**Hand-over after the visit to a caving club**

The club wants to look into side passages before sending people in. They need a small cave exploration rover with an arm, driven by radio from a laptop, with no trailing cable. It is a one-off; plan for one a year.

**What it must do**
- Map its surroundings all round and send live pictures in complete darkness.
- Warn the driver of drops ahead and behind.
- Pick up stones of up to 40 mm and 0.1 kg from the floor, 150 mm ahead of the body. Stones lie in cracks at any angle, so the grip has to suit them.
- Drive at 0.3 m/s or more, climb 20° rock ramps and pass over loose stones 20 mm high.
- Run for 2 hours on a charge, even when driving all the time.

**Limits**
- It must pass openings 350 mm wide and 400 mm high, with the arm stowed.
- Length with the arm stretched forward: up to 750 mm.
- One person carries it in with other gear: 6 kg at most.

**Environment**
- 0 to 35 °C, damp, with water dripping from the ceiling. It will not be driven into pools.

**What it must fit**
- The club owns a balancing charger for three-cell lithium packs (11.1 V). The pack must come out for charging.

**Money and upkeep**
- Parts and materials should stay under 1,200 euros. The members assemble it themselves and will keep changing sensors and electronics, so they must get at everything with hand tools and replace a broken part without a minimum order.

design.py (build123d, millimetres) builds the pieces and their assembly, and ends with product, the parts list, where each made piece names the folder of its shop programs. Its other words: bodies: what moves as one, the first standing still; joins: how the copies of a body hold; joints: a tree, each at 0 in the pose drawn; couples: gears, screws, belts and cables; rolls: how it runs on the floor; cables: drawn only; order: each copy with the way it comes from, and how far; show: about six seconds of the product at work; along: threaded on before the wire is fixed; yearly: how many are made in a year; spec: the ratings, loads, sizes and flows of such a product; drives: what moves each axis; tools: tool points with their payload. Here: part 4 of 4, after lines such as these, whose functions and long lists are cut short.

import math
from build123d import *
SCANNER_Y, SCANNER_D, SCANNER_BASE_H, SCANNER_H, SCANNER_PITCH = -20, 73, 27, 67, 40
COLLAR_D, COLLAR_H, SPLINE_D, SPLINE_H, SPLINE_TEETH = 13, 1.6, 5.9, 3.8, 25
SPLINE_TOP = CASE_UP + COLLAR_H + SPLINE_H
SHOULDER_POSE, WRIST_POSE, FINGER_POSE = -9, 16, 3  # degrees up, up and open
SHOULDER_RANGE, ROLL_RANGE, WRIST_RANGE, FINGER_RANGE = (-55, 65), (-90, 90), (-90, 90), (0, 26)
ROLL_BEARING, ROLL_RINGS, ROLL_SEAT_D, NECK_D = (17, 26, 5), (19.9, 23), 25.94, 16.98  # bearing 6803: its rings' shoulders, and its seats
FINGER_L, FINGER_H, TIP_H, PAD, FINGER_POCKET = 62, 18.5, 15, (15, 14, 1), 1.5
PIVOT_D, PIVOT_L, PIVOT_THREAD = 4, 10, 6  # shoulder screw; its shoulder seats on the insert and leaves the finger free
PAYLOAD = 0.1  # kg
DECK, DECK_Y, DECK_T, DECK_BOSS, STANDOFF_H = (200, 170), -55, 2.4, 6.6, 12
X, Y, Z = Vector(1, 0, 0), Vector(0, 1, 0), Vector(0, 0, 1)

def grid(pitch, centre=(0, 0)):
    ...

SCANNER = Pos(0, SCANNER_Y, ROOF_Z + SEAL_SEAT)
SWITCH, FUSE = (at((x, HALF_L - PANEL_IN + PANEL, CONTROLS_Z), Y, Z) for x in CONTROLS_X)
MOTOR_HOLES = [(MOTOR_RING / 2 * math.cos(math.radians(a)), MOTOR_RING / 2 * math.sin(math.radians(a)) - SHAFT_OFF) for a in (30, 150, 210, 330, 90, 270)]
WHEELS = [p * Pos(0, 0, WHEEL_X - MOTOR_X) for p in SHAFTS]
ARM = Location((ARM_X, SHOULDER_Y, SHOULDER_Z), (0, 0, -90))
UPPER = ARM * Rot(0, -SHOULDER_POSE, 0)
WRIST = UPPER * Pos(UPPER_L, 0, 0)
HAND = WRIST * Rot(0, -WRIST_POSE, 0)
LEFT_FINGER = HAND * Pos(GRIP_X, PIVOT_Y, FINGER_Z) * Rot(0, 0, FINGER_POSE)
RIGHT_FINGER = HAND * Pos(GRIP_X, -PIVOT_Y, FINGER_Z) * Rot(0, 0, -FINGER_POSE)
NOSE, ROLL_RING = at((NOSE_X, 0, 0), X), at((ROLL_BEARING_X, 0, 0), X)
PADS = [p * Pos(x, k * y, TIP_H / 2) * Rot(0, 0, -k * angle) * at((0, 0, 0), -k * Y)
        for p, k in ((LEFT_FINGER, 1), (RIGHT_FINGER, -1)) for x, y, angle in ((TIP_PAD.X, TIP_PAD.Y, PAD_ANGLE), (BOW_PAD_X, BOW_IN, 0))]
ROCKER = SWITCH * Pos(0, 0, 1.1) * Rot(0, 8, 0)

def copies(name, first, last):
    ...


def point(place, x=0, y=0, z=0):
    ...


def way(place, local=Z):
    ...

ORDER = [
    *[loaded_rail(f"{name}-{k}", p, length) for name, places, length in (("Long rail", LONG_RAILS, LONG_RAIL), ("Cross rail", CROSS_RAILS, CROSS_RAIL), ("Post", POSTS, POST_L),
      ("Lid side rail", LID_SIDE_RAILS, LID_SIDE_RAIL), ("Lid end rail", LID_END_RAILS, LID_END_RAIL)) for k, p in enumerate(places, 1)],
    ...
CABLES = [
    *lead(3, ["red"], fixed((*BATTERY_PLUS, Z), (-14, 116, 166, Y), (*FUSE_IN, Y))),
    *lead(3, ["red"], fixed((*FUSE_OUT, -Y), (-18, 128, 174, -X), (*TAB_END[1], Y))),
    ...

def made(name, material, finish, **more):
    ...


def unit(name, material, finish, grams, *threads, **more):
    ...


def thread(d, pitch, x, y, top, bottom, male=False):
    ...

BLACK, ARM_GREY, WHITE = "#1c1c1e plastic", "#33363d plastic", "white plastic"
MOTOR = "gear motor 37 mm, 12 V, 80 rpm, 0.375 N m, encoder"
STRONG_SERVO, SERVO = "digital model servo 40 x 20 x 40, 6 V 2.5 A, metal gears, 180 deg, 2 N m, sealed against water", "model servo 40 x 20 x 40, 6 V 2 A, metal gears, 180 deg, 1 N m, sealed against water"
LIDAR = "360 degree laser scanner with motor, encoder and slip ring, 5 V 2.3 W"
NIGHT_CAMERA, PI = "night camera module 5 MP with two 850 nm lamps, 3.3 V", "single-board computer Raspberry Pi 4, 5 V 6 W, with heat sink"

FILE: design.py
RANGER, CLIMATE_UNIT = "time-of-flight distance sensor module, I2C, 3.3 V", "temperature, humidity and gas sensor module, I2C, 3.3 V"
ROCKER_SWITCH = "snap-in rocker switch, 2-pole, 16 A, for a 28.5 x 22 opening"
SPLINE_THREAD = thread(3, 0.5, 0, 0, SPLINE_TOP, SPLINE_TOP - SPLINE_H - 1)
STANDARD = {
    "ISO4026 M3x4": ["Hub set screw with thread lock"], "ISO7380 M5x12": ["Frame screw"], "ORING 34x1.8": ["Cover seal"], "FOOT 6x2": ["Bumper"],
    "ISO7380 M3x5": ["Motor screw with thread lock"], "ISO7380 M3x8": ["Scanner screw", "Holder screw", "Floor screw", "Deck screw"],
    "ISO7380 M3x12": ["Base screw"], "ISO7380 M4x8": ["Bracket screw with thread lock"], "ISO7380 M4x10": ["Post screw"], "ISO7380 M4x12": ["Side plate screw"],
    "ISO4762 M3x12": ["Shoulder idler screw with locking patch"], "ISO4762 M3x10": ["Wrist idler screw with locking patch", "Cheek screw with locking patch"],
    "TAPPING 2x6": ["Sensor screw", "Climate screw", "Camera screw", "Lamp board screw", "Guide screw", "Horn ring screw", "Clip screw"], "TAPPING 2x10": ["Clamp screw", "Roll horn screw"],
    "TAPPING 2x18": ["Wrist camera screw"], "TAPPING 2.5x10": ["Board screw", "Camera computer screw", "Housing screw"], "TAPPING 2.5x22": ["Header screw"],
    "TAPPING 3x10": ["Ear screw", "Cover screw"], "TAPPING 3x12": ["Far plate screw", "Mast screw"],
    "INSERT M3x3": ["Roof insert"], "INSERT M3x4": ["Idler insert", "Cheek insert"], "INSERT M3x6": ["Long insert"],
    "BEARING 623": ["Bearing inner ring", "Bearing outer ring"], "BEARING 6803": ["Roll bearing inner ring", "Roll bearing outer ring"],
}
PIECES = {
    **{k: v for name in ("Long rail", "Cross rail", "Lid side rail", "Lid end rail", "Post") for k, v in made(name, "aluminium 6063-T6", "aluminium").items()},
    **{k: v for name in ("Side panel", "Front panel", "Rear panel", "Roof", "Floor") for k, v in made(name, "ABS", WHITE).items()},
    **{k: v for name in ("Side gasket", "End gasket", "Flat gasket", "Hatch gasket", "Drain seal") for k, v in made(name, "foam", "black foam").items()},
    **{k: v for name in ("Corner cap", "Hatch", "Side plate", "Wheel", "Motor cover", "Drain pipe", "Sensor wedge", "Front carrier", "Electronics deck", "Battery tray")
       for k, v in made(name, "PETG", BLACK).items()},
    **{k: v for name in ("Arm base", "Far cheek", "Backing block", "Upper arm", "Ribbon guide", "Roll housing", "Wrist bracket", "Forearm", "Far plate", "Left finger", "Right finger", "Camera mast", "Clamp bar", "Cable clip")
       for k, v in made(name, "PETG", ARM_GREY).items()},
    **{k: v for name in ("Drive board", "Servo board", "Header board", "Lamp board", "Wrist lamp board") for k, v in made(name, "FR4", "green plastic").items()},
    **made("Motor bracket", "mild steel S235", "black paint"), **made("Hub", "aluminium 6061-T6", "aluminium"), **made("Scanner seal", "rubber EPDM", "black rubber"), **made("Climate mount", "PETG", WHITE),
    **made("Sensor holder", "PETG", "#b4b4b0 plastic"), **made("Felt ring", "felt", "grey felt"), **made("Finger pad", "rubber", "black rubber"), **made("Clamp pad", "rubber", "black rubber"),
    **{name: {"bought": size} for size, names in STANDARD.items() for name in names},
    "Corner screw": {"bought": "ISO7380 M4x8", "finish": "zinc steel"},
    "Cap screw": {"bought": "ISO10642 M3x6", "finish": "blackened steel"},
    "Lid screw": {"bought": "ISO10642 M5x16", "finish": "blackened steel"},
    "Carrier screw": {"bought": "TAPPING 3x10", "finish": "zinc steel"},
    "Hatch screw": {"bought": "ISO4762 M3x8", "finish": "zinc steel"},
    "Wheel screw with locking patch": {"bought": "ISO10642 M3x8", "finish": "blackened steel"},
    "Horn screw with locking patch": {"bought": "ISO7380 M3x6", "finish": "blackened steel"},
    "Blue LED": {"bought": "LED 5", "finish": "#3c8cff plastic"},
    "White LED": {"bought": "LED 5", "finish": "clear"},
    "Slot nut M4": unit("T-slot nut for profile, slot 5, M4, drop-in with ball, steel", "mild steel", "zinc steel", 2.4, thread(4, 0.7, 0, 0, 0.8, -3.7)),
    "Slot nut M3": unit("T-slot nut for profile, slot 5, M3, drop-in with ball, steel", "mild steel", "zinc steel", 2.6, thread(3, 0.5, 0, 0, 0.8, -3.7)),
    "Standoff": unit("brass spacer post M3 x 12, hexagonal, tapped through", "brass", "brass", 2.1, thread(3, 0.5, 0, 0, 0, STANDOFF_H / 2), thread(3, 0.5, 0, 0, STANDOFF_H, STANDOFF_H / 2)),
    "Spacer": unit("round spacer M2.5 x 3, bore 2.7, outside 5, nylon", "pa6", "natural white nylon", 0.05),
    "Header spacer": unit("round spacer M2.5 x 11, bore 2.7, outside 5, nylon", "pa6", "natural white nylon", 0.17),
    "Header socket": unit("female header 2 x 20, pitch 2.54, 8.5 high, 3 A", "pa66", "black plastic", 3),
    "Shoulder idler spacer": unit("spacer ring 3.1 x 5 x 3.5, stainless steel", "stainless steel", "steel", 0.33),
    "Wrist idler spacer": unit("spacer ring 3.1 x 5 x 1.5, stainless steel", "stainless steel", "steel", 0.14),
    "Ear eyelet": unit("flanged brass bush for a servo's ear, 3.1 x 4.3 x 2.7", "brass", "brass", 0.2),
    "Pivot screw with locking patch": unit("shoulder screw 4 x 10, M3 x 6, 12.9", "alloy steel 12.9", "blackened steel", 2.1, thread(3, 0.5, 0, 0, -1, -PIVOT_THREAD, True)),
    "Grommet": unit("push-in rubber grommet for a 20 mm hole, 20 x 15, 3 mm panel", "rubber", "black rubber", 1.6, flexible=True),
    "Roof grommet": unit("push-in three-hole sealing grommet for a 10 mm hole, 3 mm panel, leads 1.3 to 2 mm, EPDM", "rubber EPDM", "grey rubber", 0.8, flexible=True),
    "Roof sealant": unit("polyurethane adhesive sealant, 5.4 ml", "polyurethane", "white rubber", 6.5),
    "Washer": unit("small washer ISO 7092 M4, 4.3 x 8 x 0.5, stainless steel", "stainless steel", "steel", 0.14),
    "Lead plug": unit("three-way servo plug in its socket, 2.54 pitch, 3 A", "pa66", "#55555a plastic", 0.8),
    "Panel nut": unit("panel nut M12 x 1, 14 across flats", "brass, nickel-plated", "nickel", 2, thread(12, 1, 0, 0, 0, 4)),
    "Gear motor": unit(MOTOR, "steel", "blackened steel", 170, *[thread(3, 0.5, x, y, 0, -3.6) for x, y in MOTOR_HOLES]),
    "Motor shaft": unit(MOTOR, "steel", "steel", 7),
    "Shoulder servo": unit(STRONG_SERVO, "pa6, glass-filled", "#26282e plastic", 58.8),
    "Shoulder servo output": unit(STRONG_SERVO, "brass", "brass", 1.2, SPLINE_THREAD),
    "Servo": unit(SERVO, "pa6, glass-filled", "#26282e plastic", 53.8),
    "Servo output": unit(SERVO, "brass", "brass", 1.2, SPLINE_THREAD),
    "Cross horn": unit("servo horn, four arms, 25-tooth spline, aluminium", "aluminium 6061-T6", "black anodised aluminium", 2.2),
    "Round horn": unit("servo horn, round 20, 25-tooth spline, aluminium", "aluminium 6061-T6", "black anodised aluminium", 1.8),
    "Scanner base": unit(LIDAR, "ABS", "#6e7073 plastic", 75, *[thread(3, 0.5, x, y, 0, 6) for x, y in grid((SCANNER_PITCH,) * 2)]),
    "Scanner head": unit(LIDAR, "PC", "#0b0b0d plastic", 45),
    "Front camera": unit(NIGHT_CAMERA, "FR4", "black plastic", 14),
    "Infrared lamp": unit(NIGHT_CAMERA, "acrylic", "chrome", 2),
    "Wrist camera": unit("Raspberry Pi camera module 2, 25 x 24, 8 MP, 3.3 V", "FR4", "black plastic", 3),
    "Distance sensor": unit(RANGER, "FR4", "#3a2c38 plastic", 2),
    "Distance sensor socket": unit(RANGER, "pa6", "#efe6cf plastic", 0.1),
    "Climate sensor": unit(CLIMATE_UNIT, "FR4", "#d9d9d4 plastic", 2),
    "Climate sensor socket": unit(CLIMATE_UNIT, "pa6", "#efe6cf plastic", 0.1),
    "Computer": unit(PI, "FR4", "green plastic", 26),
    "Computer sockets": unit(PI, "steel", "nickel", 24),
    "Camera computer": unit("single-board computer Raspberry Pi Zero 2, 5 V 2 W", "FR4", "green plastic", 11),
    "Servo converter": unit("step-down converter module, 12 V to 6 V 10 A", "FR4", "blue plastic", 35),
    "Logic converter": unit("step-down converter module, 12 V to 5 V 5 A", "FR4", "blue plastic", 30),
    "Battery": unit("lithium-ion battery pack 3S3P 11.1 V 10.5 Ah, 20 A, with balance lead, protection board, low-voltage cut-off at 9 V and thermistor", "pvc", "blue plastic", 460),
    "Pull loop": unit("sewn webbing loop 15 x 330, self-adhesive inside", "webbing", "red fabric", 4, flexible=True),
    "Battery strap": unit("hook-and-loop strap 20 x 300", "webbing", "black fabric", 5, flexible=True),
    "Main switch": unit(ROCKER_SWITCH, "pa66", "black plastic", 10.9),
    "Switch rocker": unit(ROCKER_SWITCH, "pa66", "red plastic", 3.6),
    "Fuse holder": unit("panel fuse holder 6.3 x 32 with 15 A fuse", "pa66", "black plastic", 9, thread(12, 1, 0, 0, -12, 0, True)),
}
WHEEL_NAMES = ["left front wheel", "left rear wheel", "right front wheel", "right rear wheel"]
ACROSS, RAISING = [1, 0, 0], [-1, 0, 0]


def hinge(name, on, moves, place, axis, limits=None, pose=0, **more):
    return {"name": name, "type": "hinge", "on": on, "moves": moves, "at": point(place), "axis": axis, **({"range": [v - pose for v in limits]} if limits else {}), **more}


product = {
    "name": "Cave exploration rover with arm",
    "yearly": 1,
    "pieces": PIECES,
    "bodies": {
        "frame": ["Long rail-1"],
        **{name: [f"{piece}-{k}" for piece in ("Motor shaft", "Hub", "Wheel", "Wheel screw with locking patch")] + copies("Hub set screw with thread lock", 2 * k - 1, 2 * k) for k, name in enumerate(WHEEL_NAMES, 1)},
        "scanner head": ["Scanner head-1"],
        "rocker": ["Switch rocker-1"],
        "upper arm": ["Upper arm-1", "Shoulder servo-1", "Servo-1", *copies("Ear eyelet", 1, 8), *copies("Ear screw", 1, 8), *copies("Ribbon guide", 1, 2), *copies("Guide screw", 1, 4),
                      "Roll housing-1", *copies("Housing screw", 1, 4), "Roll bearing outer ring-1",
                      "Idler insert-1", "Shoulder idler spacer-1", "Bearing inner ring-1", "Shoulder idler screw with locking patch-1"],
        "wrist": ["Wrist bracket-1", "Servo output-1", "Round horn-1", "Roll bearing inner ring-1", *copies("Roll horn screw", 1, 4), "Servo-2", *copies("Ear eyelet", 9, 12), *copies("Ear screw", 9, 12),
                  "Idler insert-2", "Wrist idler spacer-1", "Bearing inner ring-2", "Wrist idler screw with locking patch-1"],
        "hand": ["Forearm-1", "Far plate-1", *copies("Far plate screw", 1, 2), "Bearing outer ring-2", "Servo output-2", "Cross horn-2", "Horn screw with locking patch-2",
                 "Servo-3", *copies("Ear eyelet", 13, 16), *copies("Ear screw", 13, 16), "Long insert-9", "Pivot screw with locking patch-1",
                 "Camera mast-1", *copies("Mast screw", 1, 2), "Bumper-1", "Wrist camera-1", "Clamp bar-1", "Clamp pad-1", "Wrist lamp board-1", "White LED-1", *copies("Wrist camera screw", 1, 4),
                 "Cable clip-1", *copies("Clip screw", 1, 2), "Lead plug-1"],  # the plug hangs in its lead, just behind the clip
        "left finger": ["Left finger-1", *copies("Finger pad", 1, 2), "Servo output-3", "Round horn-2", "Horn screw with locking patch-3", *copies("Horn ring screw", 1, 4)],
        "right finger": ["Right finger-1", *copies("Finger pad", 3, 4)],
    },
    "joins": [
        *[[foam, sheet, "glue"] for foam, sheet in (("Side gasket-1", "Side panel-1"), ("Side gasket-2", "Side panel-2"), ("End gasket-1", "Front panel-1"), ("End gasket-2", "Rear panel-1"),
                                                    ("Flat gasket-1", "Floor-1"), ("Flat gasket-2", "Roof-1"), ("Hatch gasket-1", "Hatch-1"))],
        *[[a, b, "glue"] for k in (1, 2, 3, 4) for a, b in ((f"Drain pipe-{k}", "Floor-1"), (f"Drain seal-{k}", f"Drain pipe-{k}"), (f"Finger pad-{k}", "Left finger-1" if k < 3 else "Right finger-1"))],
        ["Roof sealant-1", "Roof-1", "glue"], ["Climate mount-1", "Roof-1", "glue"],
        *[[f"Clamp pad-{k}", f"Clamp bar-{k}", "glue"] for k in (1, 2, 3)],
        ["Backing block-1", "Front panel-1", "glue"], ["Bumper-1", "Camera mast-1", "glue"], ["Pull loop-1", "Battery-1", "glue"],
        # the knurled inserts are melted in with a hot iron, not pressed cold
        *[[insert, host, "press"] for inserts, host in ((copies("Roof insert", 1, 4), "Roof-1"), (copies("Long insert", 1, 4), "Backing block-1"), (copies("Long insert", 5, 8), "Battery tray-1"),
                                                        (["Long insert-9"], "Forearm-1"), (["Idler insert-1"], "Upper arm-1"), (["Idler insert-2"], "Wrist bracket-1"),
                                                        (copies("Cheek insert", 1, 2), "Arm base-1")) for insert in inserts],
        ["Bearing outer ring-1", "Far cheek-1", "press"], ["Bearing outer ring-2", "Far plate-1", "press"], ["Roll bearing outer ring-1", "Roll housing-1", "press"],
        *[[led, "Lamp board-1", "solder"] for led in copies("Blue LED", 1, 4)], ["White LED-1", "Wrist lamp board-1", "solder"],
        ["Computer sockets-1", "Computer-1", "solder"], ["Header socket-1", "Header board-1", "solder"],
        *[[f"Grommet-{k}", "Floor-1", "snap"] for k in (1, 2, 3, 4)], ["Roof grommet-1", "Roof-1", "snap"], ["Main switch-1", "Rear panel-1", "snap"],
        ["Battery strap-1", "Battery-1", "tie"], ["Battery strap-1", "Battery tray-1", "tie"],  # wound round both and shut by its hooks and loops
    ],
    "joints": [
        *[hinge(name, "frame", name, place, ACROSS) for name, place in zip(WHEEL_NAMES, WHEELS)],
        hinge("scanner", "frame", "scanner head", SCANNER * Pos(0, 0, SCANNER_BASE_H), [0, 0, 1]),
        hinge("main switch", "frame", "rocker", ROCKER, way(SWITCH, Y), (-16, 0), holds_by=["Switch rocker-1", "Main switch-1"]),  # stands on; its own snap action holds it
        hinge("shoulder", "frame", "upper arm", ARM, RAISING, SHOULDER_RANGE, SHOULDER_POSE),
        hinge("wrist roll", "upper arm", "wrist", UPPER * ROLL_RING * Pos(0, 0, ROLL_BEARING[2] / 2), way(UPPER, X), ROLL_RANGE),
        hinge("wrist", "wrist", "hand", WRIST, RAISING, WRIST_RANGE, WRIST_POSE),
        hinge("gripper", "hand", "left finger", LEFT_FINGER, way(HAND), FINGER_RANGE, FINGER_POSE),
        hinge("right finger", "hand", "right finger", RIGHT_FINGER, way(HAND), (-FINGER_RANGE[1], -FINGER_RANGE[0]), -FINGER_POSE),
    ],
    "couples": [{"follows": "right finger", "drive": "gripper", "ratio": -1, "between": ["Right finger-1", "Left finger-1"]}],
    "drives": [  # a servo is rated at a third of its stall torque
        *[{"joint": name, "by": [f"Gear motor-{k}", f"Motor shaft-{k}"], "rated": 0.375, "peak": 1.35, "speed": 480} for k, name in enumerate(WHEEL_NAMES, 1)],
        {"joint": "shoulder", "by": ["Shoulder servo-1", "Shoulder servo output-1"], "rated": 0.67, "peak": 2, "speed": 375},
        *[{"joint": name, "by": [f"Servo-{k}", f"Servo output-{k}"], "rated": 0.33, "peak": 1, "speed": 350} for k, name in enumerate(("wrist roll", "wrist", "gripper"), 1)],
        {"joint": "scanner", "by": ["Scanner base-1", "Scanner head-1"], "rated": 0.005, "peak": 0.015, "speed": 3600},
    ],
    "tools": [{"on": "Finger pad-1", "at": point(PADS[0], z=PAD[2]), "payload_kg": PAYLOAD}],
    "rolls": {"along": [0, -1, 0], "wheels": [[name, f"Wheel-{k}"] for k, name in enumerate(WHEEL_NAMES, 1)]},
    "cables": CABLES,
    "order": ORDER,
    "show": [
        {"light": True, "move": {"roll": 200, "scanner": 720, "shoulder": 35}, "seconds": 1.5},
        {"move": {"shoulder": -18, "wrist": -55, "gripper": 23, "scanner": 1260}, "seconds": 1.2},
        {"move": {"gripper": 2, "scanner": 1530}, "seconds": 0.6},
        {"move": {"shoulder": 50, "wrist": 25, "scanner": 2070}, "seconds": 1.2},
        {"move": {"wrist roll": 80, "scanner": 2430}, "seconds": 0.8},
        {"move": {"roll": 0, "wrist roll": 0, "shoulder": 0, "wrist": 0, "scanner": 2880}, "seconds": 1.2},
    ],
    # It draws 23 W standing, and 31 W more with all four wheels at their rated torque; the pack holds 117 Wh.
    "spec": {"grams": 5500, "volts": 11.1, "watts": 54, "run_hours": 2, "use": "vehicle, damp", "celsius": [0, 35]},
}
